Subject: Robot arms for our rented trimming cells

Hello,

We own and rent out cells in which plastic and wooden parts are trimmed and milled, and our own fitters keep them running. For the next series we need a six-axis industrial robot arm with a milling spindle on its flange, 1,000 a year.

It must carry 20 kg, spindle and holder included, and reach at least 1.7 m from its first axis to its tool face. It serves tables on both sides, so it must turn through at least 270°. We need 90°/s at the three arm axes, 200°/s at the wrist, and a repeatability of ±0.1 mm. The cutter pushes back with up to 50 N. The tool face is ISO 9409-1-50-4-M6. Our spindles are water-cooled, with a 100 mm barrel. Their two 8 mm hoses should be led up the arm; we connect them on site.

The arm stands on our steel tables, which have eight M16 threads, in pairs at the corners, 137 and 187 mm from the centre lines. With its spindle it may weigh 300 kg, because of our hoist. Our cabinet has six 230 V servo channels and two heavy-duty leads of size 16B.

The cells run two shifts. Chips, dust and splashed coolant fall on the arm, but nobody hoses it down. If the control fails, the arm itself must stop each of its first three axes at both ends, at full speed too. Motors and moving cables must be changeable with ordinary tools while the arm stays on its table.

We can pay 12,000 euros for each arm, without cabinet and spindle. We take it that you have the usual machining, sheet-metal, welding and paint shops, and suppliers of forgings, mouldings, extrusions, castings, gears, rubber parts and drives.

Kind regards,
Head of Fleet Engineering

# The design

**Reaching 1.7 m with the tool still free to turn**

A reach of 1.7 m is little use if the tool can only point outward there, so I want the wrist centre itself to get that far. The shoulder stands 170 mm ahead of the first axis (J1), the upper arm is 730 mm long, and the forearm 825 mm to the wrist centre, on a line 185 mm above the elbow axis. Stretched, that gives 170 + 730 + √(825² + 185²) = 1,745 mm to the wrist centre. The tool face is 164 mm farther, at 1,909 mm.

A forearm in line with the elbow axis would be simpler, but the J3 drive, in a drum of about 100 mm radius, would then stand where the forearm's cables and motor have to go. The offset lets them pass over it.

**Where the elbow's motor sits**

The J3 motor could stay at the shoulder and work through a parallel rod. At the elbow its 6.4 kg cost J2 only 6.4 × 9.81 × 0.73 = 46 N m. The rod would add joints that wear and would restrict the swing, so the motor goes to the elbow. The upper arm stands beside the drives and not in a fork round them. Its middle is 148 mm off the forearm's line, and the 72 kg beyond it twist it with only about 105 N m. In return, the J2 and J3 motors come out from the free side.

**What the shoulder must hold**

The spindle hangs about 106 mm ahead of the tool face. With the arm level, 20 kg there load J2 with 20 × 9.81 × 1.85 = 363 N m. With the links I estimate about 1,000 N m, to be confirmed by weighing. A 2.5 kW motor gives 12 × 121 × 0.8 = 1,160 N m, but the cycloidal reducer is rated at 1,000, so 1,000 counts. That leaves no reserve in this worst pose, though the peak rating of 2,500 N m covers starts and stops. If weighing shows more, J2 needs lighter links or a larger reducer; a balancing spring would be one more thing to buy and maintain.

The lack of reserve settles the materials. A kilogram in the middle of the forearm costs J2 about 13 N m. Elbow, forearm and wrist are therefore aluminium A356. A kilogram in the upper arm costs only about 3.5 N m, so that part is ductile iron, which is cheaper and stiffer. The turret is ductile iron too, and the base grey iron.

Six M14 screws of class 12.9, on a radius of 55 mm, join the upper arm to J2. At 2,500 N m peak each must hold 2,500 / 0.055 / 6 = 7.6 kN by friction. A preload of about 85 kN gives some 13 kN. The dowel only sets the angle.

**Six drives with little play**

One arc-minute of play at 1.9 m is 0.55 mm at the cutter. That rules out plain spur or worm gearing at the joints. J1 to J3 get cycloidal reducers, and the wrist gets strain wave units, which are lighter and can be hollow.

- J1: 2 kW through 24 to 106 teeth and 36.75 to 1, 162 to 1 in all, gives 830 N m. The stretched arm has about 180 kg m², so it reaches 110°/s in some 0.4 s. The pinion's teeth lie 89 mm from the motor's face, so the pinion has a bearing of its own beside them.
- J3: 412 N m rated, against an estimated 370.
- J4 and J5: 20 kg at 0.27 m and the wrist's own weight need about 55 N m. Belts and reducers of 70 and 75.6 to 1 give 62 and 67.
- J6: the cutter needs 50 × 0.25 = 12.5 N m and the spindle's offset up to 4, against 25.

All three wrist motors are the same 400 W type, so the fitters stock one.

**Leading wires through joints that turn**

Cables outside the whole arm would sweep over the work and collect chips. At J1 the wires rise through a fixed tube of 44 mm bore and twist over 360 mm. At J4 they run through an acetal tube inside the hollow reducer. The J4 motor sits 62 mm above the axis, so its 60 mm frame clears the wires behind that tube.

The far side of J5 has a hollow journal. There the J6 leads lie in a coil that widens and narrows as the wrist swings. At J2 and J3 a conduit makes two open loops, held by glands and by bars inside the upper arm. These loops are tighter than conduit likes, so I treat the conduit as a wearing part. Before release it needs wider loops or a more supple type. The spindle's hoses run under two plates on the upper arm and through combs on the elbow.

**Making a thousand a year**

The links are closed, hollow and thick at their seats. Die casting cannot form such rooms without sand cores, and welded boxes would need jigs and much labour on each one. I choose cored sand castings, with 3 mm left on machined faces. The J2 and J3 seats for motor and reducer are each finished in one set-up, because the input gear hangs on the motor's shaft.

The six covers are ABS mouldings with walls of about 3 mm. Brackets are cut by laser from a few sheet thicknesses. The spindle's clamp is sawn from an extrusion, bored to 100 mm, slit, and closed by three M6 screws.

**Keeping chips out**

Covers lie on foam that feet under their screws leave squeezed by a third. The hood over the J1 motor faces upward, so its foam lies round a spigot that stands up inside the hood. At J1 to J3 and at J6, the motor and reducer pilots have O-rings, which also keep the grease in.

**Stopping a runaway arm**

J1 has one rubber block that serves both ways. J2 and J3 each have a block for one end and a round buffer for the other, 3° past the range. At J2's peak torque the lug pushes with 2,500 / 0.1365 = 18.3 kN. That bends the 19 mm square post with about 265 N m, or some 245 MPa, which S355 bears. At the forward end the stretched arm's weight adds 1,000 × sin 143° = 600 N m, making some 305 MPa, still under the steel's yield strength of about 345. A crash is another matter: J1 at full speed carries ½ × 180 × 1.92² = 330 J. The posts are meant to bend before the castings suffer, and are then replaced. Since the arm must be stopped at full speed too, before release all three axes need stronger posts, in seats to match, and buffers with more travel, which take that energy while the drive still pushes; they have to be worked out for each axis and crash-tested. The model does not have them yet. They will cost some swing, of which J1 has 40° to spare.

**Assembly and repair**

Turret, upper arm, elbow and forearm are built on benches and joined in that order. The turret is screwed to the base from below, on an open stand. Three harnesses meet at plugs under the hood and behind the elbow cover, so a worn one is changed alone.

The J1 motor lifts out under the hood, J2 and J3 come out behind round caps, and J5 is under a side cover. For J4 the wrist harness is unplugged and the motor leaves by the rear with its belt. For J6 the tool and reducer come off first.

The only brake of each joint sits in its motor, so the arm would fall when the J2 or J3 motor is drawn. A dead motor can leave its joint at any angle, so elbow and forearm must first hang in slings from the fitters' hoist, which may lift 300 kg against the whole arm's 254. Before release the manual must say so. A yellow steel plate says it beside each of the two caps, where the fitter sees it before he loosens the cap. Two M3 screws hold each plate on a pad, one cast on the turret and one on the elbow. The spindle can swing down when a J4 or J5 motor or belt comes off, so the manual must have it taken off or propped first.

**Check against the brief**

- Payload 20 kg: to be tested. On estimated masses, J2 needs its whole rated torque with the arm stretched level, so the links must be weighed.
- Cutter force 50 N: not shown until the links are weighed. With the 12 kg of spindle and holder, J2 holds about 950 N m of its 1,000, on the same estimates.
- Reach: met, 1,909 mm against 1,700.
- Turn: met, 310° against 270°.
- Speed: met, against 90 and 200°/s. At rated motor speed the slowest arm axis, J2, makes 99°/s and the slowest wrist axis, J5, 238°/s.
- Repeatability: to be tested. ±0.1 mm at 1.9 m is only 0.18 arc-minutes, so the reducers' lost motion must first be added up.
- Mass: met, about 254 kg with the spindle, against 300.
- Tool face, spindle barrel, table threads and cabinet leads: met, by four M6 on a 50 mm circle, a 100 mm bore, eight holes for M16 at 137 and 187 mm, and two 16B sockets.
- Hoses: led to the forearm, loose from there to the spindle.
- Chips and splashes: to be tested.
- Two shifts: not shown. The life of reducers, bearings, belts and moving wires has to be worked out.
- Hard stops: the posts bear the peak torque and the arm's weight together, but J2's rubber then takes about 43 MPa, which is to be tested. Missed at full speed until the stronger posts and longer buffers are in and have passed their crash tests.
- Repair on the table: the motors and belts can be reached, with J4 and J6 the slowest, but the J2 and J3 motors are safe to draw only while elbow and forearm hang from the hoist, and J4's and J5's only with the spindle off or propped. The base harness is tied under the deck and must be reached through the rear opening, which is to be tested. A J1 reducer needs the arm lifted off.
- Price: not costed. The parts must be priced against the 12,000 euros before release. Iron castings, no balancer, shared motors and moulded covers serve it.

design.py (build123d, millimetres) builds the pieces and their assembly, and ends with product, the parts list, where each made piece names the folder of its shop programs. Its other words: bodies: what moves as one, the first standing still; joins: how the copies of a body hold; joints: a tree, each at 0 in the pose drawn; stops: copies that meet at the end of a range; couples: gears, screws, belts and cables; order: each copy with the way it comes from, and how far; show: about six seconds of the product at work; stands: false if it is held, hung or bolted down; mounted: what a wall, door or bench holds; yearly: how many are made in a year; spec: the ratings, loads, sizes and flows of such a product; drives: what moves each axis; tools: tool points with their payload; unit: two parts of one bought reducer or screw; harnesses: wires and cables with their ends, holds and runs, cut to length. Part 1 of 5:

FILE: design.py
"""Six-axis industrial arm for 20 kg, with a milling spindle on its flange."""

import functools
import math
from collections import namedtuple

from build123d import *


UP, DOWN, AHEAD, BEHIND, NEAR, FAR = (0, 0, 1), (0, 0, -1), (1, 0, 0), (-1, 0, 0), (0, -1, 0), (0, 1, 0)


def facing(origin, way):
    """The plane through origin that looks along way."""
    return Plane(origin, x_dir=FAR if way[0] else AHEAD, z_dir=way)


def polar(radius, *angles):
    return [(radius * math.cos(math.radians(a)), radius * math.sin(math.radians(a))) for a in angles]


def circle_of(count, diameter, start=0.0):
    return polar(diameter / 2, *(start + 360 * k / count for k in range(count)))


def corners(u, v):
    return [(-u, -v), (u, -v), (u, v), (-u, v)]


def mirrored(spots):
    """The same places, on the face that lies against theirs."""
    return [(u, -v) for u, v in spots]


def belt_centres(driving, driven, teeth):
    """Distance between two pulleys that a belt of so many teeth goes round."""
    free = BELT_PITCH * (teeth - (driving + driven) / 2)
    return (free + math.sqrt(free**2 - 2 * (BELT_PITCH * (driven - driving) / math.pi) ** 2)) / 4


# ---- Axes
SHOULDER_X, SHOULDER_Z = 170, 495
ARM_LENGTH = 730
ELBOW_OFFSET = 185
FOREARM_LENGTH = 825
FLANGE_DISTANCE = 164
ELBOW_POSE = 4  # degrees below level

# ---- Shop standards
DRAFT = math.tan(math.radians(1.5))
STOCK = 3  # left on cast faces that are machined
RAISED_SEAT = 46  # the spot-face on a cast boss
FIT = 0.02  # off the radius of a pilot that goes into an H7 bore
TIGHT = 0.01  # on the radius of a bearing's journal, m6; outer rings slide in H7 seats
RUBBER_GRIP = 0.6  # on the diameter of rubber that is pressed in or on
END_PLAY = 0.4  # behind the second bearing of a shaft
PITCH = {3: 0.5, 4: 0.7, 5: 0.8, 6: 1.0, 8: 1.25, 10: 1.5, 12: 1.75, 14: 2.0, 16: 2.0}
CLEAR = {3: 3.4, 4: 4.5, 5: 5.5, 6: 6.6, 8: 9, 10: 11, 12: 13.5, 14: 15.5, 16: 18}
CAP_HEAD = {3: (5.5, 2.5), 4: (7, 3), 5: (8.5, 4), 6: (10, 5), 8: (13, 6), 10: (16, 8), 12: (18, 10), 14: (21, 12), 16: (24, 14)}  # ISO 4762: head, key
BUTTON_HEAD = {3: (5.7, 2), 4: (7.6, 2.5), 5: (9.5, 3), 6: (10.5, 4), 8: (14, 5)}  # ISO 7380: head, key
CORD, GROOVE_W, GROOVE_H = 2, 2.8, 1.6  # O-rings and their grooves
THIN_CORD, THIN_GROOVE = 1, (1.4, 0.75)
THIN, PLATE, TAPPED_PLATE, THICK_PLATE = 1.9, 4.76, 6.35, 9.53
COVER_WALL, FOAM, FOAM_GAP, COVER_FOOT = 3, 1.5, 1, {4: 8, 5: 9}  # feet under a cover's screws leave its gasket squeezed by a third
COVER_FILLET, CAP_ROUND, ELBOW_COVER_ROUND = COVER_WALL / 2, 6, 9  # in the mouldings' inside corners, and where a cap's wall meets its top
RUBBER, RUBBER_GAP = 1, 0.85  # the gasket under a steel plate, free and screwed down

# ---- Bought drives
Servo = namedtuple("Servo", "frame corner pilot pilot_h pcd screw flange shaft shaft_l key key_l stator brake encoder")
J1_SERVO = Servo(130, 165, 110, 5, 145, 8, 12, 22, 55, 6, 32, 125, 45, 35)
J2_SERVO = J1_SERVO._replace(stator=157)
J3_SERVO = Servo(110, 146, 95, 5, 130, 8, 12, 19, 55, 6, 32, 125, 42, 33)
WRIST_SERVO = Servo(60, 80, 50, 3, 70, 5, 7, 14, 30, 5, 20, 85, 33, 22)
SOCKET_BOX, SIDE_BOX, SIDE_SOCKETS = 20, (18, 32, 12), (64, 80)  # height of a large servo's socket box; a small one's box, and its sockets behind its face
SHAFT_THREADS = {22: (6, 16), 19: (6, 16), 14: (5, 12.5)}  # in a shaft's end: size and depth

# A cycloidal reducer seats on z = 0; its output looks along +z.
Cycloidal = namedtuple("Cycloidal", "od flange front pilot pilot_h output output_z cranks sun planet")
J1_GEAR = Cycloidal(250, 24, 37, 205, 16, 180, 47, 3, 80, 56)
J2_GEAR = Cycloidal(189, 24, 34, 160, 16, 140, 48, 2, 21, 63)
J3_GEAR = Cycloidal(159, 16, 23, 132, 16, 114, 33, 2, 17.5, 52.5)
CARRIER_BACK, PLANET_Z = 18, (-30, -20)
MOTOR_BACK = 92  # from a J2 or J3 reducer's seat to its motor's
J1_MODULE, PINION_TEETH, WHEEL_TEETH, BACKLASH = 1.5, 24, 106, 0.08

# Hollow strain wave units of sizes 32 and 25: the flange lies on z = 0, the output looks along +z and the input's hub along -z.
Wave = namedtuple("Wave", "od flange pcd screw body depth output output_z output_pcd bore shaft hub hub_z hub_pcd hub_screw")
J4_GEAR = Wave(147, 11, 132, 5, 115, 32.5, 97, 25, 72, 36, 44, 54, -39.5, 45, 4)
J5_GEAR = Wave(115, 9, 102, 4, 90, 27.5, 76, 21, 57, 29, 35, 42, -33.5, 35.5, 3)
PILOT_DEPTH = 3  # the units are ordered with an output that stands proud as a pilot

# Strain wave unit of size 20, for J6
HAND_OD, HAND_FLANGE, HAND_BODY, HAND_PILOT, HAND_OUT, HAND_OUT_Z = 97, 9, 75, 60, 56, 57

# HTD 5M belts
BELT_PITCH, BELT_W, BELT_BACK, BELT_LAND = 5, 9, 1.17, 0.57
BELT_TOOTH = [(0.58, 1.94), (1.07, 1.61), (1.44, 0.97), (1.5, 0.3), (1.75, 0)]
PULLEY_FACE, PULLEY_SEAT, PULLEY_WEB = 11, 6, 4
TOOTH_DEPTH, TOOTH_ROOT_R, TOOTH_TIP_R, TOOTH_FLANK = 2.16, 1.56, 0.48, 7  # the 5M pulley groove; its flanks open by so many degrees
Belt = namedtuple("Belt", "motor reducer teeth")  # teeth of both pulleys and of the belt
J4_BELT, J5_BELT = Belt(30, 42, 61), Belt(36, 34, 95)
BELT_AHEAD, BELT_BEHIND = 24, PULLEY_SEAT - PULLEY_FACE / 2  # to the middle of a belt from its motor's face, and from its reducer's hub
J4_CENTRES, J5_CENTRES = belt_centres(*J4_BELT), belt_centres(*J5_BELT)

# ---- Base
FOOT, FOOT_T, FOOT_CORNER = 430, 26, 62
ANCHOR_SPOTS = corners(187, 137) + corners(137, 187)
LIFTING_SPOTS = corners(162, 162)  # for M12 eye bolts
BASE_H, BASE_R, BASE_TOP_R, BASE_WALL = 199, 177, 166, 8
DECK_UNDER, DECK_SEAT, DECK_TOP = 105, 125, 131
BOX_X, BOX_HALF, BOX_TOP = -335, 101, 185
BOX_MID = (FOOT_T + BOX_TOP) / 2
REAR_PLATE, REAR_OPENING, REAR_FACE = (188, 147), (156, 118), facing((BOX_X, 0, BOX_MID), BEHIND)
SIDE_PLATE, SIDE_OPENING, SIDE_FACE = (100, 76), (68, 60), facing((-250, -96, 104), NEAR)
SOCKET_Y, SOCKET_CUTOUT, SOCKET_SPOTS = 42, (35, 82), corners(16, 51.5)  # heavy-duty housing of size 16B
BOARD, BOARD_CORNER, BOARD_T, BOARD_SPOTS, STANDOFF, STANDOFF_D = (64, 56), 6, 1.6, corners(27, 23), 16, 4.2
BASE_TIE = facing((-138, 0, 74), DOWN)
EARTH_BAR, EARTH_WAYS, EARTH_PITCH, EARTH_TERMINAL = (10, 102, 12), 10, 8, (0, 33, -20)  # the bar behind the sockets, and the mouth of their own earth terminals

# ---- Turret. Rows: height, rear, front, half width, fullness, widest line
J1_SEAT = facing((0, 0, DECK_SEAT + J1_GEAR.output_z), DOWN)
SKIRT_Z, SKIRT_R, BAND_Z, BAND_R = 202, 168, 240, 176
J1_LUG, J1_LUG_AT = (36, 52), facing((SKIRT_R + 5, 0, SKIRT_Z + 26.5), NEAR)  # meets the J1 stop
TURRET_ROWS = [(248, -171, 171, 171, 2, 0), (258, -171, 171, 169, 2, 0), (268, -173, 171, 148, 2.2, -10), (280, -178, 172, 120, 2.6, -30), (298, -186, 175, 99, 3.3, -60),
               (322, -193, 183, 87, 4.2, -90), (352, -194, 200, 82, 5, -100), (395, -194, 230, 82, 5, -100), (450, -194, 250, 82, 5, -100), (525, -194, 250, 82, 5, -100)]
TURRET_ROOM = [(236, -159, 160, 158, 2, 0), (248, -160, 161, 156, 2, 0), (259, -162, 162, 138, 2.1, -5), (273, -166, 162, 112, 2.4, -20), (295, -175, 165, 91, 3.2, -55),
               (322, -183, 174, 78, 4.2, -90), (354, -184, 191, 73, 5, -100), (398, -184, 221, 73, 5, -100), (450, -184, 240, 73, 5, -100), (520, -184, 240, 73, 5, -100)]
SLOPE = [(-178, 340), (38, 515)]
WELL_X, WELL_HALF, WELL_CORNER = (-167, 28), 72, 24
J1_MOTOR = facing((-J1_MODULE * (PINION_TEETH + WHEEL_TEETH) / 2, 0, 300), UP)
GEAR_ROOF, WHEEL_Z, TUBE_TOP = 221, (204, 218), 246
CENTRE_BEARING, TUBE_SEAL = (60, 78, 10), (50, 72, 8)  # bearing 6812; shaft seal to DIN 3760
TUBE_RECESS, TUBE_FLANGE = 11, 80
PINION_BEARING, PINION_BOSS = (40, 62, 12), facing((J1_MOTOR.origin.X, 0, 246), UP)  # bearing 6908, and the mouth of its seat
TURRET_FLOOR, TURRET_SHELF = facing((-5, 0, 248), UP), facing((0, 54, 425), UP)
SEAT_Y = -95
J2_SEAT = facing((SHOULDER_X, SEAT_Y, SHOULDER_Z), NEAR)
J2_DRUM = [(110, SEAT_Y), (112.5, 0), (108, 208)]  # radius, y
J3_DRUM = [(99, SEAT_Y), (103, 0), (101, 88), (97, 93), (94.5, 205)]
TURRET_GLAND = facing((-4, -125, 332), NEAR)
GLAND_FLANGE, GLAND_THREAD, GLAND_WAY, GLAND_H, LOOM = 102, 50, 72, 48, 33.5  # M50 x 1.5
BAND = (40, 41.4, 9)  # the hose clip on the elbow's gland
HOOD_HALF, HOOD_TOP, HOOD_BEVEL, HOOD_TAB = 80, 545, (44, 54), 14
HOOD_DROP, HOOD_CORNER = 3, 31  # its edge lies so far below the cast rim; its front corners are cut to clear the J2 stop lug
HOOD_EDGE = Plane(Pos(SLOPE[0][0], 0, SLOPE[0][1] - HOOD_DROP) * Rot(0, -math.degrees(math.atan2(SLOPE[1][1] - SLOPE[0][1], SLOPE[1][0] - SLOPE[0][0])), 0))
HOOD_FOAM, HOOD_GAP, SPIGOT_H, REBATE_W = 3, 2, 4, 11.1  # its gasket, free and squeezed, lies in a milled rebate round a spigot that stands up inside the hood
SPIGOT, HOOD_GASKET = (9, 272.5, 76.5, (37, 29), 14), (-1, 278, 81, (38, 29.5), 18)  # along the slope: start, end, half width, cut corners, radius
HOOD_CREASE, CREASE_RISE, CREASE_LEAN = 518, 14, 22  # its height at the front; degrees that it rises, and that the side leans in above it

# ---- Stops. At J2 and J3 one lug on the upper arm meets the block at one end of the range, and a round buffer at the other.
# Blocks and rings are polyurethane rubber (AU) of 95 Shore A, 10 to 11.5 thick on steel posts; at a drive's peak torque the lug presses them with about 35 MPa.
STOP, STOP_R, STOP_PAD, STOP_Y, OVERRUN = (42, 30, 25), 122, 62, SEAT_Y + 14, 3  # those of J2 and J3 lie so many degrees past the range
POST, POST_SUNK, STOP_WASHER = 19.05, 16, (10.5, 25, 4)  # the square post inside a block
BUFFER, BUFFER_Y, BUFFER_POST, BUFFER_SUNK, BUFFER_HEAD = (42, 25), -69.5, 22, 22, (25, 2)  # behind the arm's hub
LUG_WAY_Y, LUG_WAY_R, LUG_WAY = -68, 150, (150, 219)  # the turret's flank is sunk between these angles, so that the J2 lug can cover its stops
# A swing: the range, the drum's radius, the block's angle on it and its shift off that line, the side from which the lug comes, the angle that the lug reaches back to, its height, and the buffer's radius
Swing = namedtuple("Swing", "range rim block shift side span lug buffer")
J2_SWING, J3_SWING = Swing((-65, 140), J2_DRUM[0][0], -30, 0, 1, 29, 27.5, 132), Swing((-110, 75), J3_DRUM[0][0], 0, -12, -1, 38, 13, 114)
J1_STOP = Plane((-187, 0, BASE_H), FAR, UP)
J2_STOP = Plane(Pos(SHOULDER_X, STOP_Y, SHOULDER_Z) * Rot(0, 90 - J2_SWING.block, 0) * Pos(0, 0, STOP_R))


def buffer_face(seat, swing):
    turned = swing.range[1] - swing.range[0] + 2 * OVERRUN + swing.span + math.degrees(math.asin(BUFFER[0] / 2 / swing.buffer))
    return facing(seat.offset(SEAT_Y - BUFFER_Y).from_local_coords(polar(swing.buffer, swing.block + swing.side * turned)[0]), NEAR)


J2_BUFFER = buffer_face(J2_SEAT, J2_SWING)

# ---- Upper arm, about the J2 axis
ARM_IN, ARM_PARTING, ARM_OUT, ARM_TOP_OUT, ARM_WALL = -98, -106, -198, -178, 7
HUB_R, BACK_R, FRONT_R, ARM_BEVEL = (118, 98), 1900, 960, (15, 22)
ARM_FACE = Plane((0, ARM_OUT, 0), AHEAD, (0, -ARM_LENGTH, ARM_TOP_OUT - ARM_OUT))
# A hub: its height, reducer, the recess's radius, floor and tip, the loom bar and the hose plate beyond it, and its swing
Hub = namedtuple("Hub", "z gear recess floor tip bar plate swing")
HUBS = [Hub(0, J2_GEAR, 94, -165, (-38, 86), (-38, -184, 124), (-44, -202, 160), J2_SWING),
        Hub(ARM_LENGTH, J3_GEAR, 74, -144, (-20, 622), (-34, -171, 586), (-44, -191, 543), J3_SWING)]
ZERO_LUG = facing((0, ARM_IN, ARM_LENGTH + HUB_R[1] + 4), FAR)
TIP_R, LUG_R, LUG_HEEL = 24, (126, 147), 8  # the heel in degrees
HOSE, HOSE_PLATE, LOOM_BAR = 8, (104, 38), (82, 14)

# ---- Elbow, about the J4 line above the J3 axis. Rows: x, bottom, top, half width, fullness, widest line
ELBOW_ROWS = [(-118, -84, 88, 79, 3.4, 0), (-92, -130, 95, 81, 3.4, 0), (-50, -200, 101, 82, 3.4, 0), (20, -215, 105, 82, 3.3, 0), (80, -200, 106, 82, 3.1, 0),
              (114, -158, 105, 81.5, 2.9, 0), (140, -112, 103, 80.5, 2.6, 0), (166, -87, 95, 79, 2.2, 0), (188, -79, 82, 78.2, 2, 0), (200, -78, 78, 78, 2, 0)]
ELBOW_ROOM = [(-106, -88, 84, 73, 3.4, 0), (-86, -130, 89, 75, 3.4, 0), (-46, -194, 95, 76, 3.4, 0), (20, -205, 99, 76, 3.3, 0), (75, -194, 100, 76, 3.1, 0),
              (108, -154, 99, 75.5, 2.9, 0), (135, -108, 97, 74.5, 2.6, 0), (161, -82, 90, 73, 2.2, 0)]
ELBOW_REAR, ELBOW_NOSE = facing((ELBOW_ROWS[0][0], 0, 0), BEHIND), facing((ELBOW_ROWS[-1][0], 0, 0), AHEAD)
J3_SEAT = facing((0, SEAT_Y, -ELBOW_OFFSET), NEAR)
ELBOW_GLAND = facing((48, -130, 19), NEAR)
J3_STOP, J3_BUFFER = Plane((STOP_R, STOP_Y, J3_SWING.shift - ELBOW_OFFSET), DOWN, AHEAD), buffer_face(J3_SEAT, J3_SWING)
HOSE_PADS = [Plane((42, 0, 113), BEHIND, UP), Plane((140, 0, 109), AHEAD, UP)]
DRUM_ANGLE = Plane((0, SEAT_Y + MOTOR_BACK, 63.5 - ELBOW_OFFSET), UP, FAR)  # carries the J3 leads above their motor
J4_SEAT = facing((180, 0, 0), AHEAD)
J4_MOTOR_X = J4_SEAT.origin.X + J4_GEAR.hub_z - BELT_BEHIND - BELT_AHEAD
J4_PLATE_TOP, J4_WINDOW, WINDOW = 95, facing((138, 82, 45), FAR), (32, 1.5, 10)  # the belt is guided, gauged and inspected through an M32 x 1.5 window
RING_X, RING_T, RING_OD, RING_PILOT, SLEEVE_OD = 202, 14, 152, 96, J4_GEAR.bore - 2

# ---- Forearm, in the elbow's frame
ROOT = facing((RING_X + RING_T, 0, 0), BEHIND)
NECK_ROWS = [(RING_X + RING_T, -75, 75, 75, 2, 0), (238, -74, 74, 74, 2, 0), (262, -62, 62, 62, 2.3, 0), (290, -55, 55, 54, 2.7, 0), (360, -54, 54, 53, 2.9, 0), (440, -55, 55, 54, 3, 0),
             (490, -57, 57, 59, 3.1, 0), (535, -62, 62, 72, 3.4, 0), (575, -67, 67, 80, 3.9, 0), (615, -68, 68, 81, 4, 0), (660, -66, 66, 80, 4, 0)]
FOREARM_WALL = 7
OVAL_X, OVAL, OVAL_FULLNESS, CHEEK, RIM = 728, (176, 74), 3.5, 85, 16
FORK_X, FORK_HALF, WEB_Y, GEAR_WEB_Y = 730, 52, 64, 59
OVAL_LAYERS = [(0, 0), (7, 1.5), (13, 8), (21, 19), (26, 30), (27.5, 40)]  # height, inset
J5_SEAT = facing((FOREARM_LENGTH, -GEAR_WEB_Y - J5_GEAR.flange, 0), FAR)  # the unit goes in from outside and bears on the front of its flange
J5_MOTOR = facing((FOREARM_LENGTH - J5_CENTRES, J5_SEAT.origin.Y + J5_GEAR.hub_z - BELT_BEHIND + BELT_AHEAD, 0), NEAR)
FOREARM_TIE = facing((604, -20, 0), FAR)
STRAP_X, STRAP_W = 425, 24
BUCKLE = Plane(Pos(STRAP_X, 0, 0) * Rot(45, 0, 0) * Pos(0, 0, 61))

# ---- Wrist, about its centre
WRIST_HALF, WRIST_REAR, WRIST_NOSE, NOSE_OD, HAND_PLATE = 47, -78, 72, 98, 10
WRIST_HUB = facing((0, J5_SEAT.origin.Y + J5_GEAR.output_z - PILOT_DEPTH, 0), NEAR)
JOURNAL_PILOT, JOURNAL_BORE, CARRIER_PILOT, SIDE_BEARING, SIDE_BEARING_Y = 68, 36, 92, (50, 65, 7), 59  # bearing 6810
# The sleeved J6 lead crosses J5 as a coil, between a drum on the journal and the wall of the bearing carrier
LEAD, COIL_Y, COIL_R = 8.4, (71, 99), (28, 55.5)  # the lead's diameter, and the coil's room
COIL_ENTRY, COIL_TIE, COIL_END_R = -105, 60, 41  # degrees about J5 at which the lead meets the wall; degrees before the drum's gap, and radius, at which it is tied
COIL_DRUM, COIL_FLANGE, COIL_GAP, COIL_PCD = Plane((0, SIDE_BEARING_Y + SIDE_BEARING[2] + 1, 0), BEHIND, FAR), (102, 2.5), 30, 43
CLIP_W, CLIP_T, CLIP_REACH = 12, 1.6, 11  # the clip that holds the lead to the forearm
CLIP_SEAT = Plane(facing((FOREARM_LENGTH, COIL_Y[0] - 1, 0), FAR).location * Rot(0, 0, COIL_ENTRY) * Pos(COIL_R[1] - 5.5 + CLIP_REACH, -50))
HAND_X = WRIST_NOSE + HAND_PLATE
CAM_HUB, CAM_WASHER = (WRIST_SERVO.pilot_h + 1, WRIST_SERVO.shaft_l + 0.2), (5.3, 20, 1.2)  # the J6 wave generator is clamped between the shaft's shoulder and a washer
TOOL_FLANGE_T = FLANGE_DISTANCE - HAND_X - HAND_OUT_Z
TOOL_OD, TOOL_BORE, TOOL_PCD, TOOL_DOWEL = 63, 31.5, 50, 6  # ISO 9409-1-50-4-M6

# ---- Zero marks. At zero, a gauge key drops into a slot in both links of J1, J2 and J4, and a pin through both links of J3 and J5.
# J6's gauge sits on the tool flange's pilot and dowel, and reaches into a slot in the motor flange.
ZERO_KEY, ZERO_PIN = (28, 8, 6), 6
J1_ZERO, J2_ZERO, J4_ZERO, J5_ZERO, J6_ZERO = 163, 115, 81, 66, 55  # from their axes
J3_ZERO = facing((0, SEAT_Y, ZERO_LUG.origin.Z - ARM_LENGTH - ELBOW_OFFSET), NEAR)
J5_ZERO_HOLE = facing((FOREARM_LENGTH - J5_ZERO, WEB_Y + STOCK, 0), FAR)
J5_MARK = facing((FOREARM_LENGTH, 8 - (CHEEK + FORK_HALF) / 2, -OVAL[1]), DOWN)  # the slot under the near cheek, by which J5 is set by eye

# ---- Spindle and its holder
ADAPTER_OD, ADAPTER_SKIRT, ADAPTER_L, ADAPTER_SLANT = 94, 21, 42, 18
SPINDLE_D, SPINDLE_TOP, SPINDLE_BOTTOM, SPINDLE_CAP = 100, 126, -132, 30
CLAMP_L, CLAMP_RISE, CLAMP_BASE, CLAMP_FOOT, CLAMP_WALL = 100, 10, 58, (152, 14), 8
CLAMP_LUG, CLAMP_SIDE, CLAMP_SLIT, SLIT_W = (72, -14), -60, -36, 3  # the lugs' end and far face; where the near face and the slit lie

# ---- Screwed joints: thread, length, what is clamped, the face that is tapped, and the places on it
# Those of drives, links and stops are of class 12.9 with a zinc flake coat, and go in with threadlocker.
Screws = namedtuple("Screws", "size length grip face spots kind", defaults=["ISO4762"])
ANCHOR_SCREWS = Screws(16, 40, FOOT_T - 2, Plane.XY, ANCHOR_SPOTS)
J1_CASE = Screws(10, 40, J1_GEAR.flange, J1_SEAT, circle_of(14, 233, 180 / 14))
J1_HUB = Screws(12, 40, DECK_SEAT - DECK_UNDER, facing((0, 0, DECK_SEAT), DOWN), polar(70, *(a + b for a in (0, 120, 240) for b in (-22, 0, 22))))
J2_CASE = Screws(8, 40, J2_GEAR.flange, J2_SEAT, circle_of(16, 176, J2_SWING.block + 11.25))
J2_HUB = Screws(14, 45, SEAT_Y - J2_GEAR.output_z - HUBS[0].floor, J2_SEAT.offset(J2_GEAR.output_z), polar(55, -34, 0, 34, 146, 180, 214))
J3_CASE = Screws(6, 30, J3_GEAR.flange, J3_SEAT, circle_of(16, 147, 11.25))
J3_HUB = Screws(12, 35, SEAT_Y - J3_GEAR.output_z - HUBS[1].floor, facing((SHOULDER_X, SEAT_Y - J3_GEAR.output_z, SHOULDER_Z + ARM_LENGTH), NEAR), polar(42, -36, 0, 36, 144, 180, 216))
PORTS = {J1_GEAR: polar(70, 284), J2_GEAR: polar(55, 250), J3_GEAR: polar(42, 288)}  # grease ways through the carriers
PORT_SEAL, COPPER_RING = 12, (10.2, 13.5, 1)
J1_DRAIN = facing((PORTS[J1_GEAR][0][0], 168.5, DECK_SEAT - 12), FAR)  # J1's way is led out through the base's wall
DOWELS = {J1_GEAR: polar(70, 60), J2_GEAR: polar(55, 90), J3_GEAR: polar(42, 90)}
HUB_DOWEL, HUB_SLOT_DEPTH, DOWEL_TRAVEL = (8, 16), 9, 2
J1_FILL, J2_FILL, J3_FILL = facing((-8, -49, 248), UP), facing((SHOULDER_X, -45, SHOULDER_Z + 109), UP), facing((-99, -45, -ELBOW_OFFSET), BEHIND)
TUBE_SCREWS = Screws(4, 12, 5, facing((0, 0, DECK_SEAT + TUBE_RECESS), DOWN), circle_of(4, 68, 45))
J1_MOTOR_SCREWS = Screws(8, 25, J1_SERVO.flange, J1_MOTOR, circle_of(4, J1_SERVO.pcd, 45))
J2_MOTOR_SCREWS = Screws(8, 25, J2_SERVO.flange, facing(J2_SEAT.offset(-MOTOR_BACK).origin, FAR), circle_of(4, J2_SERVO.pcd, 45))
J3_MOTOR_SCREWS = Screws(8, 25, J3_SERVO.flange, facing(J3_SEAT.offset(-MOTOR_BACK).origin, FAR), circle_of(4, J3_SERVO.pcd, 45))
SMALL_MOTOR_SCREWS = Screws(5, 12, WRIST_SERVO.flange, facing((0, 0, 0), DOWN), circle_of(4, WRIST_SERVO.pcd, 45))
J6_MOTOR_SCREWS = SMALL_MOTOR_SCREWS._replace(length=16)
REAR_SCREWS = Screws(5, 14, PLATE + RUBBER_GAP, REAR_FACE, corners(86, 62) + [(-86, 0), (86, 0)])
SIDE_SCREWS = Screws(5, 10, THIN + RUBBER_GAP, SIDE_FACE, corners(42, 29), "ISO7380")
EARTH_WASHER = (6.4, 12, 1.6)
EARTH_SCREW = Screws(6, 10, EARTH_WASHER[2], SIDE_FACE, [(45, 4)])  # for the site's earth lead, on bare iron
SOCKET_SCREWS = Screws(4, 10, 5, REAR_FACE.offset(PLATE + RUBBER_GAP), [(u + side * SOCKET_Y, v) for side in (1, -1) for u, v in SOCKET_SPOTS])
EARTH_BAR_SCREWS = Screws(4, 16, EARTH_BAR[2], facing(REAR_FACE.offset(RUBBER_GAP).origin, AHEAD), [(0, -46), (0, 46)])  # their bare threads bond the plate
HOOD_SCREWS = [Screws(4, 12, COVER_WALL, facing((x + way * (HOOD_TAB - 6), 0, z - HOOD_DROP), UP), [(0, -33), (0, 33)], "ISO7380") for way, (x, z) in zip((-1, 1), SLOPE)]
J2_CAP_SCREWS = Screws(5, 12, COVER_WALL + FOAM_GAP, facing((SHOULDER_X, J2_DRUM[-1][1], SHOULDER_Z), FAR), polar(J2_DRUM[-1][0] - 7, 0, 90, 180, 270))
J3_CAP_SCREWS = Screws(5, 12, COVER_WALL + FOAM_GAP, facing((0, J3_DRUM[-1][1], -ELBOW_OFFSET), FAR), polar(J3_DRUM[-1][0] - 7, 45, 135, 225, 315))
ELBOW_COVER_SCREWS = Screws(4, 12, COVER_WALL + FOAM_GAP, ELBOW_REAR, [(-52, -70), (52, -70), (52, 66), (-52, 66)])
TURRET_GLAND_SCREWS = Screws(5, 14, PLATE + RUBBER_GAP, TURRET_GLAND, circle_of(4, 88, 25), "ISO7380")
ELBOW_GLAND_SCREWS = Screws(5, 14, PLATE + RUBBER_GAP, ELBOW_GLAND, circle_of(4, 88), "ISO7380")
STOP_SCREWS = [Screws(10, 60, POST_SUNK + STOP[2] + STOP_WASHER[2], face.offset(-POST_SUNK), [(0, 0)]) for face in (J1_STOP, J2_STOP, J3_STOP)]
BUFFER_SCREWS = [Screws(8, 50, 38, face.offset(-BUFFER_SUNK), [(0, 0)]) for face in (J2_BUFFER, J3_BUFFER)]
BAR_SCREWS = [Screws(5, 14, 8, facing(hub.bar, NEAR), [(-34, 0), (34, 0)], "ISO7380") for hub in HUBS]
HOSE_SCREWS = [Screws(8, 16, PLATE, facing(hub.plate, NEAR), [(-35, 0), (35, 0)], "ISO7380") for hub in HUBS]
WARNING_PLATE = (90, 45)  # beside the J2 and J3 caps: elbow and forearm must hang in slings before either motor is drawn
WARNING_SCREWS = [Screws(3, 6, THIN, facing(place, FAR), [(-39, 0), (39, 0)], "ISO7380") for place in ((-5, 85, 395), (15, 85, -20))]  # on the turret and on the elbow
TIE_SPOTS, TIE_FOOT, TIE_TONGUE, TIE_REACH = [(0, -15), (0, 15)], 42, 14, 30
TIE_SCREWS = Screws(4, 10, THIN, Plane.XY, TIE_SPOTS, "ISO7380")
DRUM_ANGLE_SCREWS = TIE_SCREWS._replace(face=DRUM_ANGLE, spots=[(0, -7), (0, 7)])
CLIP_SCREW = TIE_SCREWS._replace(grip=CLIP_T, face=CLIP_SEAT, spots=[(0, 0)])
LOCK_WASHER, RING_LUG = (4.3, 8, 0.5), 0.8
BONDING_SCREW = Screws(4, 10, LOCK_WASHER[2] + RING_LUG, BASE_TIE, [(0, 32)])  # takes the earth wire and nothing else
TURRET_ANGLE = facing(TURRET_SHELF.origin - (3, 12, 0), UP)
ELBOW_ANGLE = Plane((J4_MOTOR_X, 0, -TIE_REACH - 6), UP, BEHIND)
J4_CASE = Screws(J4_GEAR.screw, 20, J4_GEAR.flange, J4_SEAT, circle_of(12, J4_GEAR.pcd, 15))
J4_HUB = Screws(J4_GEAR.screw, 16, 9.5, J4_SEAT.offset(J4_GEAR.output_z), circle_of(12, J4_GEAR.output_pcd, 15))
J4_PLATE_SCREWS = Screws(5, 16, TAPPED_PLATE, facing((J4_MOTOR_X + TAPPED_PLATE, 0, 0), BEHIND), corners(46, 15))
JACK_SCREW = Screws(4, 14, 8.5, facing((J4_MOTOR_X + TAPPED_PLATE / 2, 0, J4_PLATE_TOP), UP), [(0, 0)])  # draws the J4 belt tight from outside
SLEEVE_SCREWS = Screws(3, 8, 3, facing((RING_X + RING_T + 4, 0, 0), AHEAD), circle_of(3, SLEEVE_OD + 10))
ROOT_SCREWS = Screws(6, 25, 15, facing(ROOT.origin, AHEAD), circle_of(6, 132, 30))
ROOT_DOWEL = [(60, 0)]
PULLEY_SCREWS = {gear: Screws(gear.hub_screw, 8, PULLEY_WEB, facing((0, 0, gear.hub_z), DOWN), circle_of(6, gear.hub_pcd)) for gear in (J4_GEAR, J5_GEAR)}
J5_CASE = Screws(J5_GEAR.screw, 16, J5_GEAR.flange, facing((FOREARM_LENGTH, -GEAR_WEB_Y, 0), NEAR), circle_of(12, J5_GEAR.pcd, 15))
J5_HUB = Screws(J5_GEAR.screw, 14, 9, J5_SEAT.offset(J5_GEAR.output_z), circle_of(12, J5_GEAR.output_pcd, 15))
J5_PLATE_SCREWS = Screws(5, 16, TAPPED_PLATE, J5_MOTOR, corners(17, 44))
CARRIER_SCREWS = Screws(4, 10, 3, facing((FOREARM_LENGTH, WEB_Y, 0), FAR), circle_of(6, 102, 30))
COIL_DRUM_SCREWS = Screws(3, 10, 5, COIL_DRUM, circle_of(3, COIL_PCD, 60))
JOURNAL_SCREWS = Screws(4, 12, 4, facing((0, WRIST_HALF, 0), FAR), circle_of(6, 79, 30))
OVAL_SPOTS = [(-136, -53), (-48, -64), (76, -64), (167, 0), (76, 64), (-48, 64), (-136, 53)]
OVAL_SCREWS = [Screws(4, 12, COVER_WALL + FOAM_GAP, facing((OVAL_X, way[1] * CHEEK, 0), way), OVAL_SPOTS) for way in (NEAR, FAR)]
J6_CASE = Screws(4, 30, HAND_PLATE + HAND_FLANGE, facing((WRIST_NOSE, 0, 0), AHEAD), circle_of(8, 86, 22.5))
NOSE_DOWELS = [(0, -42), (0, 42)]
CAM_SCREW = Screws(5, 12, CAM_HUB[1] + CAM_WASHER[2], Plane.XY, [(0, 0)])
J6_HUB = Screws(4, 20, 13, facing((HAND_X + HAND_OUT_Z, 0, 0), AHEAD), circle_of(8, 44, 22.5))
ADAPTER_SCREWS = Screws(6, 25, 16, facing((FLANGE_DISTANCE, 0, 0), AHEAD), circle_of(4, TOOL_PCD, 45))
TOOL_DOWEL_SPOT = [(0, TOOL_PCD / 2)]
SLANT = Plane(Pos(0, 0, ADAPTER_L) * Rot(-ADAPTER_SLANT, 0, 0))
TOOL_PLATE_SCREWS = Screws(6, 16, 3, SLANT, [(u, v + 2.5) for u, v in corners(28, 28)])
CLAMP_SCREWS = Screws(8, 30, CLAMP_FOOT[1], facing((0, CLAMP_RISE, THICK_PLATE), UP), corners(67.5, 30))  # their tips stand out behind the plate
PINCH_SCREWS = Screws(6, 35, CLAMP_LUG[1] - CLAMP_SLIT + SLIT_W / 2, facing((CLAMP_LUG[0] - 8, CLAMP_SLIT - SLIT_W / 2, 0), FAR), [(0, -32), (0, 0), (0, 32)])


# ---- Features. Each works on the part that is being built.


def eased(profile):
    """A profile whose points (r, z, chamfer) have become two."""
    points = []
    for before, point, after in zip(profile[-1:] + profile, profile, profile[1:] + profile[:1]):
        for other in (before, after) if len(point) == 3 else ():
            share = point[2] / math.dist(point[:2], other[:2])
            points.append((point[0] + (other[0] - point[0]) * share, point[1] + (other[1] - point[1]) * share))
        points += [point] * (len(point) == 2)
    return points


def spun(profile):
    """The solid of a half section (r, z) about Z."""
    with BuildPart() as solid:
        with BuildSketch(Plane.XZ):
            Polygon(*eased(profile), align=None)
        revolve(axis=Axis.Z)
    return solid.part


def turn(profile, face=Plane.XY, spots=((0, 0),), mode=Mode.ADD):
    solid = spun(profile)
    add([face.location * Pos(*spot) * solid for spot in spots], mode=mode)


def boss(face, d, low, high, spots=((0, 0),), mode=Mode.ADD):
    turn([(0, low), (d / 2, low), (d / 2, high), (0, high)], face, spots, mode)


def bore(face, d, depth, lead=0.0, spots=((0, 0),), above=0.0):
    """A flat-bottomed seat. One with a lead-in is a fit."""
    mouth = [(d / 2, -lead), (d / 2 + lead, 0)] if lead else [(d / 2, above)]
    turn([(0, -depth), (d / 2, -depth), *mouth, (0, above)], face, spots, Mode.SUBTRACT)


def drill(face, spots, d, depth):
    turn([(0, -depth - 0.18 * d), (d / 2, -depth), (d / 2, 0), (0, 0)], face, spots, Mode.SUBTRACT)


def ream(face, spots, d, depth):
    """A dowel hole, H7, in a pilot hole that runs a little deeper."""
    pilot = d / 2 - 0.1
    turn([(0, -depth - 1 - 0.36 * pilot), (pilot, -depth - 1), (pilot, -depth), (d / 2, -depth), (d / 2, -0.3), (d / 2 + 0.3, 0), (0, 0)], face, spots, Mode.SUBTRACT)


def slot(face, size, depth, lead):
    """A milled slot with round ends and a lead-in; its flanks are a fit."""
    for grow, deep, taper in ((0, depth, 0), (lead, 2 * lead, 45)):
        with BuildSketch(face) as outline:
            SlotOverall(size[0] + 2 * grow, size[1] + 2 * grow)
        extrude(outline.sketch, amount=deep, dir=-face.z_dir, taper=taper, mode=Mode.SUBTRACT)


def dowel_slot(seat, place, d, depth):
    """For a dowel that only clocks a piece, which a pilot or another dowel centres: the slot points at the axis."""
    middle = seat.from_local_coords(place)
    slot(Plane(middle, middle - seat.origin, seat.z_dir), (d + DOWEL_TRAVEL, d + 2 * FIT), depth, 0.5)


def tap(screws, depth=None, pitch=None):
    """Threads for these screws, two pitches past their tips, in holes two pitches deeper still."""
    pitch = pitch or PITCH[screws.size]
    depth, core = depth or screws.length - screws.grip + 2 * pitch, round(screws.size - pitch + 0.01, 1) / 2
    floor = depth + 2 * pitch
    turn([(0, -floor - 0.36 * core), (core, -floor), (core, -depth), (screws.size / 2, -depth), (screws.size / 2, 0), (0, 0)], screws.face, screws.spots, Mode.SUBTRACT)


def slab(face, size, radius, low, high, mode=Mode.ADD):
    with BuildSketch(face.offset(low)) as outline:
        RectangleRounded(*size, radius)
    extrude(outline.sketch, amount=high - low, dir=face.z_dir, mode=mode)


def pocket(face, size, radius, depth, above=0.0):
    """A milled rectangle with the cutter's corners."""
    slab(face, size, radius, -depth, above, Mode.SUBTRACT)


def rebate(face, outline, width, depth):
    """A milled band round an outline."""
    extrude(face * Face(outline.offset_2d(width), [outline]), amount=depth, dir=-face.z_dir, mode=Mode.SUBTRACT)


def cut_oblong(start, end, half, corner, radius):
    """A rounded outline along x, with both corners at its end cut off."""
    side = [(start, -half), (end - corner[0], -half), (end, corner[1] - half)]
    shape = Face(Wire.make_polygon(side + mirrored(side)[::-1]))
    return shape.fillet_2d(radius, shape.vertices()).outer_wire()


def sealed_seat(face, d, depth):
    """A pilot bore with a step for an O-ring round its mouth."""
    bore(face, d + 2 * GROOVE_W, GROOVE_H)
    bore(face.offset(-GROOVE_H), d, depth - GROOVE_H, 0.3)


def grease_port(face, depth):
    """For a DIN 908 plug, M10 x 1."""
    bore(face, 16, 0, above=5)
    tap(Screws(10, 8, 0, face, [(0, 0)]), depth, 1.0)


def port_seal(face, spots):
    """Seat of the O-ring round a grease way, where it crosses a joint."""
    bore(face, PORT_SEAL + 2 * CORD, GROOVE_H, spots=spots)


def stop_seat(screws):
    """A flat for the block, and a slot whose flanks take the blow on the post."""
    face = screws.face.offset(POST_SUNK)
    pocket(face, (STOP_PAD + 12, STOP[1] + 8), 8, 0, 6)
    pocket(face, (POST + 0.1, POST + 9), 4, POST_SUNK)
    tap(screws)


def raised_seat(face):
    """On the skin, with stock for its spot-face."""
    turn([(0, 2), (RAISED_SEAT / 2 - 2, 2), (RAISED_SEAT / 2, -26), (0, -26)], face)


def buffer_boss(face):
    """Keeps the core away from a buffer's seat."""
    turn([(0, 20), (RAISED_SEAT / 2 + 6, 20), (RAISED_SEAT / 2 + 5, -6), (BUFFER_POST / 2 + 8, -10), (BUFFER_POST / 2 + 7, -BUFFER_SUNK - 4), (9, -BUFFER_SUNK - 12), (8, -BUFFER_SUNK - 23), (0, -BUFFER_SUNK - 23)], face, mode=Mode.SUBTRACT)


def lug_way(wall=0):
    """Sinks the turret's flank where the J2 lug passes; with a wall, the core behind it."""
    (first, last), floor, inner, outer = LUG_WAY, SEAT_Y - LUG_WAY_Y - wall, J2_SWING.rim + 1.5 - wall, LUG_WAY_R + wall
    with BuildPart(mode=Mode.PRIVATE) as way:
        with BuildSketch(Plane.XZ):
            Polygon((inner, floor), (outer, floor), (outer + 1, 0), (inner - 1, 0), align=None)
        revolve(axis=Axis.Z, revolution_arc=last - first)
    add(J2_SEAT.location * Rot(0, 0, first) * way.part, mode=Mode.SUBTRACT)


def buffer_seat(screws):
    face = screws.face.offset(BUFFER_SUNK)
    bore(face, RAISED_SEAT, 0, above=BUFFER_Y - SEAT_Y + 1)
    bore(face, BUFFER_POST, BUFFER_SUNK)
    tap(screws)


def zero_slot(face, depth=ZERO_KEY[2]):
    pocket(face, ZERO_KEY[:2], 3.3, depth)


def warning_pad(face):
    """On the skin, with stock for its face."""
    add(layered(oblong(WARNING_PLATE[0] + 8, WARNING_PLATE[1] + 8, 6), [(-8, -0.5), (STOCK, 0)], face))


def warning_seat(screws):
    pocket(screws.face, (WARNING_PLATE[0] + 14, WARNING_PLATE[1] + 14), 8, 0, STOCK + 1)
    tap(screws)


def seams(part):
    """The edges that the last feature made with the body."""
    return new_edges(part.obj_before, *part.to_combine, combined=part.part)


def blend(part, radius):
    fillet(seams(part), radius)


def superellipse(angle, fullness):
    c, s = math.cos(angle), math.sin(angle)
    r = (abs(c) ** fullness + abs(s) ** fullness) ** (-1 / fullness)
    return r * c, r * s


def section_at(x, low, high, half, fullness, widest):
    """An outline across X, the same on both sides of the parting y = 0, and with draft away from it."""
    lean, edges = DRAFT * half * min(fullness - 2, 1), []
    for side in (1, -1):
        points = [Vector(x, side * half * s, widest + c * ((high - widest if c > 0 else widest - low) - lean * s)) for c, s in (superellipse(math.pi * k / 16, fullness) for k in range(17))]
        ways = [Vector(0, way * side * half, -lean) * (math.pi / 16) for way in (1, -1)]
        edges.append(Edge.make_spline(points, ways, parameters=list(range(17)), scale=False))
    return Wire(edges)


def flowing(rows, at=Plane.XY, count=22):
    """A smooth solid along X. Its sections stand at even steps on curves that pass through the rows without overshooting."""
    steps = [math.hypot(b[0] - a[0], max(abs(v - u) for u, v in zip(a[1:4], b[1:4]))) for a, b in zip(rows, rows[1:])]
    rates = [[(v - u) / h for u, v in zip(a, b)] for a, b, h in zip(rows, rows[1:], steps)]
    slopes = [rates[0], *([2 * p * q / (p + q) if p * q > 0 else 0 for p, q in zip(a, b)] for a, b in zip(rates, rates[1:])), rates[-1]]
    sections = []
    for i in range(count):
        s, k = i * sum(steps) / (count - 1), 0
        while k < len(steps) - 1 and s > steps[k]:
            s, k = s - steps[k], k + 1
        t, h = s / steps[k], steps[k]
        row = [(1 + 2 * t) * (1 - t) ** 2 * a + t * (1 - t) ** 2 * h * p + t * t * (3 - 2 * t) * b + t * t * (t - 1) * h * q for a, b, p, q in zip(rows[k], rows[k + 1], slopes[k], slopes[k + 1])]
        sections.append(at * section_at(*row))
    return Solid.make_loft(sections)


def layered(outline, layers, face=Plane.XY, ruled=True):
    """A solid through layers (height, inset) of an outline."""
    return Solid.make_loft([face.offset(height) * outline(inset) for height, inset in layers], ruled)


def oblong(length, width, radius):
    def outline(inset):
        with BuildSketch() as shape:
            RectangleRounded(length - 2 * inset, width - 2 * inset, max(radius - inset, 1))
        return shape.wire()
    return outline


def oval(inset):
    points = [((OVAL[0] - inset) * c, (OVAL[1] - inset) * s) for c, s in (superellipse(math.pi * k / 16, OVAL_FULLNESS) for k in range(32))]
    return Wire([Edge.make_spline([Vector(p) for p in points], periodic=True, parameters=list(range(33)))])


def gear_outline(teeth):
    """Involute teeth, 20 degrees, with one on +x."""
    pitch, angle = J1_MODULE * teeth / 2, math.radians(20)
    base, root, tip = pitch * math.cos(angle), pitch - 1.25 * J1_MODULE, pitch + J1_MODULE

    def flank(radius, k, side):
        roll = math.acos(min(base / radius, 1))
        half = (math.pi * J1_MODULE / 2 - BACKLASH) / (2 * pitch) + math.tan(angle) - angle - math.tan(roll) + roll
        return polar(radius, 360 * k / teeth + side * math.degrees(half))[0]

    edges, start = [], max(base, root)
    for k in range(teeth):
        for side in (-1, 1):
            edges.append(Edge.make_three_point_arc(*(flank(r, k, side) for r in (start, pitch, tip))))
            if start > root:
                edges.append(Edge.make_line(flank(root, k, side), flank(start, k, side)))
        edges += [Edge.make_line(flank(tip, k, -1), flank(tip, k, 1)), Edge.make_line(flank(root, k, 1), flank(root, k + 1, -1))]
    return Face(Wire(edges))


# ---- Castings: each is its skin less the room that its core leaves, and is then machined.


@functools.cache
def base_skin():
    with BuildPart() as skin:
        turn([(0, FOOT_T), (BASE_R, FOOT_T), (BASE_TOP_R, BASE_H), (0, BASE_H)])
        with BuildSketch(Plane.YZ.offset(BOX_X)) as box:
            top = BOX_HALF - DRAFT * (BOX_TOP - FOOT_T)
            Polygon((-BOX_HALF, FOOT_T), (BOX_HALF, FOOT_T), (top, BOX_TOP), (-top, BOX_TOP), align=None)
            fillet(box.vertices().group_by(Axis.Y)[-1], 12)
        extrude(amount=-BOX_X)
        with BuildSketch(Plane.XY.offset(FOOT_T)) as foot:
            Rectangle(FOOT, FOOT)
            chamfer(foot.vertices(), FOOT_CORNER)
            fillet(foot.vertices(), 40)
        extrude(amount=-FOOT_T, taper=1.5)
        turn([(0, FOOT_T), (BASE_R + 7, FOOT_T), (BASE_R + 2, FOOT_T + 2), (BASE_R - 2, FOOT_T + 10), (0, FOOT_T + 10)])  # flare into the foot
        add(layered(oblong(STOP_PAD, STOP_PAD, 6), [(BOX_TOP - BASE_H - 2, -0.5), (0, 0)], J1_STOP.shift_origin(J1_STOP.origin + (5, 0, 0))))
    return skin.part


@functools.cache
def base_room():
    low, high = BASE_R - BASE_WALL, BASE_TOP_R - BASE_WALL
    middle, under = (low + high) / 2, DECK_UNDER - STOCK
    with BuildPart() as room:
        slab(REAR_FACE, (2 * BOX_HALF - 24, BOX_TOP - FOOT_T - 2 * BASE_WALL), 8, -220, -16)
        fillet(room.edges().group_by(Axis.X)[0], 5)
        boss(Plane.XY, 2 * middle + 2 * BASE_WALL, 0, BASE_H, mode=Mode.SUBTRACT)
        slab(REAR_FACE, REAR_OPENING, 12, -20, 10)
        slab(facing((BOX_X, 0, 70), BEHIND), (130, 64), 12, -215, -100)  # way for the harness, under the deck
        turn([(0, -10), (low, -10), (low, FOOT_T), (middle, DECK_SEAT - 12, 5), (106, DECK_SEAT - 12), (95, under), (30, under), (30, DECK_SEAT + STOCK),
              (J1_GEAR.output / 2 - STOCK, DECK_SEAT + STOCK), (J1_GEAR.output / 2 - STOCK, DECK_TOP), (100, DECK_TOP), (106, DECK_SEAT), (middle - 1, DECK_SEAT, 5), (high, BASE_H + 10), (0, BASE_H + 10)])
        with Locations((0, 0, DECK_SEAT - 26)):
            with PolarLocations(135, 4, 45):
                Box(84, 8, 40, mode=Mode.SUBTRACT)  # ribs under the deck
        slab(BASE_TIE, (16, TIE_FOOT + 38), 6, -45, STOCK, Mode.SUBTRACT)
        slab(J1_STOP, (36, 44), 8, -46, 0, Mode.SUBTRACT)
        slab(J1_DRAIN, (24, 20), 6, -100, 10, Mode.SUBTRACT)
    return room.part

def make_base():
    with BuildPart() as base:
        add(base_skin())
        add(base_room(), mode=Mode.SUBTRACT)
        drill(facing((0, 0, 0), DOWN), ANCHOR_SPOTS, CLEAR[16], FOOT_T + 1)
        bore(Plane.XY.offset(FOOT_T), 32, 2, spots=ANCHOR_SPOTS)
        tap(Screws(12, 20, 0, facing((0, 0, 0), DOWN), LIFTING_SPOTS), FOOT_T + 4)
        bore(Plane.XY.offset(DECK_TOP), J1_GEAR.output, DECK_TOP - DECK_SEAT, 1)
        dowel_slot(Plane.XY.offset(DECK_SEAT), mirrored(DOWELS[J1_GEAR])[0], HUB_DOWEL[0], HUB_SLOT_DEPTH)
        under = facing((0, 0, DECK_UNDER), DOWN)
        bore(under, 21, 0, spots=J1_HUB.spots, above=STOCK + 1)
        drill(under, J1_HUB.spots, CLEAR[J1_HUB.size], J1_HUB.grip + STOCK + 1)
        seat, port = Plane.XY.offset(DECK_SEAT), mirrored(PORTS[J1_GEAR])
        port_seal(seat, port)
        drill(seat, port, 9, DECK_SEAT - J1_DRAIN.origin.Z + 2)
        grease_port(J1_DRAIN, 10)
        drill(J1_DRAIN, [(0, 0)], 9, round(J1_DRAIN.origin.Y - port[0][1]) - 2)
        pocket(BASE_TIE, (26, TIE_FOOT + 42), 8, 0, STOCK + 1)
        tap(BONDING_SCREW)
        tap(TIE_SCREWS._replace(face=BASE_TIE))
        tap(REAR_SCREWS)
        pocket(SIDE_FACE, (SIDE_PLATE[0] + 4, SIDE_PLATE[1] + 4), 8, 0, 5)
        pocket(SIDE_FACE, SIDE_OPENING, 8, 10)
        tap(SIDE_SCREWS, 11)
        tap(EARTH_SCREW, 11)
        stop_seat(STOP_SCREWS[0])
        zero_slot(Plane((0, J1_ZERO, BASE_H), FAR, UP))
    return base.part


def drum(seat, outline):
    turn([(0, 0), *((r, SEAT_Y - y) for r, y in outline), (0, SEAT_Y - outline[-1][1])], seat)


def stop_pad(face):
    """The rib on a drum that carries a stop block. It runs from the reducer's seat to just past the parting."""
    across = Plane(Vector(face.origin.X, 0, face.origin.Z) - face.z_dir * 20, face.x_dir, NEAR)
    add(layered(oblong(STOP_PAD, 47, 8), [(-22, 20), (0, 0), (-SEAT_Y - 0.5, 2.5)], across))


def drum_room(seat, outline, gear, motor, screws, wall):
    """The gear room and the motor room of a drum, with the wall that carries the motor between them."""
    inner, end, end_r = outline[0][0] - wall, SEAT_Y - outline[-1][1], outline[-1][0]
    pilot, hole, back = gear.pilot / 2 - STOCK, motor.pilot / 2 - STOCK, -MOTOR_BACK - STOCK
    with BuildPart() as room:
        turn([(0, 10), (pilot, 10), (pilot, -24), (inner, -27, 4), (inner, back + 14, 4), (hole, back + 14), (hole, back), (end_r - wall + 2, back, 4),
              (end_r - wall, end + 22), (end_r - 13, end + 15), (end_r - 13, end - 10), (0, end - 10)], seat)
        boss(screws.face, 22, -24, 0, screws.spots, Mode.SUBTRACT)
    return room.part


def drum_seats(gear, case, motor, screws, cap, stop, buffer):
    sealed_seat(case.face, gear.pilot, 28)
    tap(case)
    bore(screws.face, motor.corner + 4, 0, above=STOCK + 1)
    sealed_seat(screws.face, motor.pilot, 13)
    tap(screws)
    tap(cap)
    stop_seat(stop)
    buffer_seat(buffer)


def over_slope(drop=0.0, draft=DRAFT):
    """All that lies above the turret's sloping rim, which falls to both sides by its draft."""
    (rear, low), (front, high) = SLOPE
    line = [(-300, low), (rear, low), (front, high), (320, high), (320, 700), (-300, 700)]
    return Solid.make_loft([Wire.make_polygon([(x, y, z - drop - draft * abs(y)) for x, z in line]) for y in (-200, 0, 200)], True).clean()


UPRIGHT = Plane((0, 0, 0), UP, AHEAD)


def hood_collar():
    """Stock on the rim, from which the hood's spigot is milled."""
    (rear, low), (front, high), half = *SLOPE, SPIGOT[2] + 2
    side = [(rear + 3, 14 - half), (rear + 17, -half + 1), (rear + 40, -half), (front - HOOD_CORNER - 1, -half), (front - 2, HOOD_CORNER - 1 - half)]
    with BuildPart() as collar:
        with BuildSketch(Plane.XY.offset(low - 10)):
            Polygon((rear + 1, 0), *side, (front - 0.5, 0), *mirrored(side)[::-1], align=None)
        extrude(amount=high - low + 30)
        add(over_slope(5), mode=Mode.INTERSECT)
        add(over_slope(-7), mode=Mode.SUBTRACT)
    return collar.part


@functools.cache
def turret_skin():
    with BuildPart() as skin:
        add(flowing(TURRET_ROWS, UPRIGHT))
        turn([(0, 45), (GLAND_FLANGE / 2 - 2, 45), (GLAND_FLANGE / 2 + 9, -70), (0, -70)], TURRET_GLAND)
        blend(skin, 20)
        turn([(0, 0), (GLAND_FLANGE / 2 + 4, 0), (GLAND_FLANGE / 2 + 31, 56), (0, 56)], TURRET_GLAND, mode=Mode.SUBTRACT)
        add(over_slope(), mode=Mode.SUBTRACT)
        drum(J2_SEAT, J2_DRUM)
        blend(skin, 12)
        turn([(0, SKIRT_Z), (SKIRT_R, SKIRT_Z), (SKIRT_R, BAND_Z), (BAND_R, BAND_Z + 3), (BAND_R, BAND_Z + 12), (BAND_R - 14, BAND_Z + 18), (0, BAND_Z + 18)])
        add(layered(oblong(*J1_LUG, 4), [(-14, 1), (0, 0), (14, 1)], J1_LUG_AT))
        stop_pad(J2_STOP)
        add(hood_collar())
        warning_pad(WARNING_SCREWS[0].face)
        lug_way()
        raised_seat(J2_BUFFER)
        boss(J1_SEAT, J1_GEAR.od + 4, -35, 0)
    return skin.part


@functools.cache
def turret_room():
    with BuildPart() as room:
        add(flowing(TURRET_ROOM, UPRIGHT))
        add(over_slope(17), mode=Mode.SUBTRACT)
        extrude(Pos(0, 0, J1_MOTOR.origin.Z + STOCK) * Face(cut_oblong(*WELL_X, WELL_HALF, (WELL_CORNER, WELL_CORNER), 24)), amount=HOOD_TOP - J1_MOTOR.origin.Z - 10, dir=UP)
        boss(J2_SEAT, 2 * J2_DRUM[0][0], -MOTOR_BACK - STOCK, 10, mode=Mode.SUBTRACT)
        boss(TURRET_GLAND, GLAND_WAY, -70, 10)
        with BuildSketch(J1_MOTOR.offset(STOCK)):  # the J1 motor's pedestal
            Circle(J1_SERVO.pilot / 2 + 7)
            with Locations(*J1_MOTOR_SCREWS.spots):
                Circle(13)
            with Locations((-82, 0)):
                Rectangle(76, 122)
            Circle(J1_SERVO.pilot / 2 - STOCK, mode=Mode.SUBTRACT)
        extrude(amount=-80, mode=Mode.SUBTRACT)
        boss(PINION_BOSS, PINION_BEARING[1] + 16, -20, STOCK, mode=Mode.SUBTRACT)
        slab(TURRET_FLOOR, (94, 132), 30, -20, STOCK, Mode.SUBTRACT)
        slab(TURRET_SHELF, (20, 70), 6, -14, STOCK, Mode.SUBTRACT)
        pilot, seat = J1_GEAR.pilot / 2 - STOCK, J1_SEAT.origin.Z
        turn([(0, seat - 10), (pilot, seat - 10), (pilot, GEAR_ROOF + 3, 4), (52, GEAR_ROOF + 3), (49, GEAR_ROOF), (24, GEAR_ROOF), (24, 260), (0, 260)])
        lug_way(7)
        buffer_boss(J2_BUFFER)
        add(drum_room(J2_SEAT, J2_DRUM, J2_GEAR, J2_SERVO, J2_MOTOR_SCREWS, 8))
    return room.part


SKIRT_ROOM = [(J1_GEAR.od / 2 + 3, SKIRT_Z - 5), (SKIRT_R - 8, SKIRT_Z - 5), (SKIRT_R - 8, GEAR_ROOF + 3, 4), (J1_GEAR.od / 2 + 3, GEAR_ROOF + 3, 4)]


def make_turret():
    with BuildPart() as turret:
        add(turret_skin())
        add(turret_room(), mode=Mode.SUBTRACT)
        turn(SKIRT_ROOM, mode=Mode.SUBTRACT)
        sealed_seat(J1_SEAT, J1_GEAR.pilot, 34)
        tap(J1_CASE)
        roof = facing((0, 0, GEAR_ROOF), DOWN)
        bore(roof, CENTRE_BEARING[1], CENTRE_BEARING[2] + END_PLAY, 0.5)
        bore(roof.offset(-CENTRE_BEARING[2] - END_PLAY), TUBE_SEAL[1], TUBE_SEAL[2] + 1 - END_PLAY, 0.5)
        bore(roof.offset(-CENTRE_BEARING[2] - TUBE_SEAL[2] - 1), TUBE_SEAL[0] + 4, 12)
        bore(TURRET_ANGLE, TIE_FOOT + 8, 0, above=STOCK + 1)
        tap(TIE_SCREWS._replace(face=TURRET_ANGLE))
        pocket(J1_MOTOR, (J1_SERVO.frame + 6, J1_SERVO.frame + 6), 25, 0, STOCK + 1)
        sealed_seat(J1_MOTOR, J1_SERVO.pilot, 8)
        bore(PINION_BOSS, PINION_BEARING[1] + 20, 0, above=STOCK + 1)
        bore(PINION_BOSS, PINION_BEARING[1], PINION_BEARING[2] + 2, 1)  # the motor locates the pinion along its axis, so the outer ring floats
        bore(PINION_BOSS.offset(-PINION_BEARING[2] - 2), 44, 38)  # room for the pinion
        tap(J1_MOTOR_SCREWS)
        drum_seats(J2_GEAR, J2_CASE, J2_SERVO, J2_MOTOR_SCREWS, J2_CAP_SCREWS, STOP_SCREWS[1], BUFFER_SCREWS[0])
        zero_slot(Plane((0, J1_ZERO, SKIRT_Z), FAR, DOWN))
        zero_slot(facing(J2_SEAT.origin - (J2_ZERO, 0, 0), NEAR))
        grease_port(J1_FILL, 29)
        grease_port(J2_FILL, 11)
        top = HOOD_EDGE.offset(SPIGOT_H)
        pocket(top.shift_origin(top.from_local_coords((sum(SPIGOT[:2]) / 2, 0))), (SPIGOT[1] + 16, 2 * HOOD_HALF + 24), 25, 0, 8)
        rebate(top, cut_oblong(*SPIGOT), REBATE_W, SPIGOT_H + HOOD_GAP)
        for screws in HOOD_SCREWS:
            pocket(screws.face, (HOOD_TAB + 2, 140), 6, 0, 8)
            tap(screws)
        tap(TURRET_GLAND_SCREWS)
        warning_seat(WARNING_SCREWS[0])
    return turret.part


def arm_outline(inset):
    """Both hubs, joined by a convex back and a concave front."""
    hubs, ends = [Vector(0, 0), Vector(0, ARM_LENGTH)], []
    edges = []
    for radius, way in ((BACK_R, -1), (FRONT_R, 1)):
        a, b = (radius + way * r for r in HUB_R)
        along = (a * a - b * b + ARM_LENGTH**2) / (2 * ARM_LENGTH)
        centre = Vector(math.sqrt(a * a - along * along), along)
        ends.append([centre + (hub - centre).normalized() * (radius + way * inset) for hub in hubs])
        edges.append(Edge.make_three_point_arc(ends[-1][0], centre - Vector(radius + way * inset, 0), ends[-1][1]))
    for k, way in enumerate((-1, 1)):
        edges.append(Edge.make_three_point_arc(ends[0][k], hubs[k] + Vector(0, way * (HUB_R[k] - inset)), ends[1][k]))
    return Wire(edges)


def teardrop(hub):
    def outline(inset):
        centre, tip = Vector(0, hub.z), Vector(hub.tip)
        way, large, small = (tip - centre).normalized(), hub.recess - inset, TIP_R - inset
        sides = [way.rotate(Axis.Z, side * math.degrees(math.acos((large - small) / (tip - centre).length))) for side in (1, -1)]
        return Wire([Edge.make_three_point_arc(centre + sides[0] * large, centre - way * large, centre + sides[1] * large),
                     Edge.make_three_point_arc(tip + sides[0] * small, tip + way * small, tip + sides[1] * small),
                     *(Edge.make_line(centre + side * large, tip + side * small) for side in sides)])
    return outline


def hub_cup(hub):
    """Radius and depth of the cup in which a reducer's case turns, and the depth of its carrier's seat."""
    return hub.gear.od / 2 + 3, ARM_IN - SEAT_Y + hub.gear.front + 2, ARM_IN - SEAT_Y + hub.gear.output_z
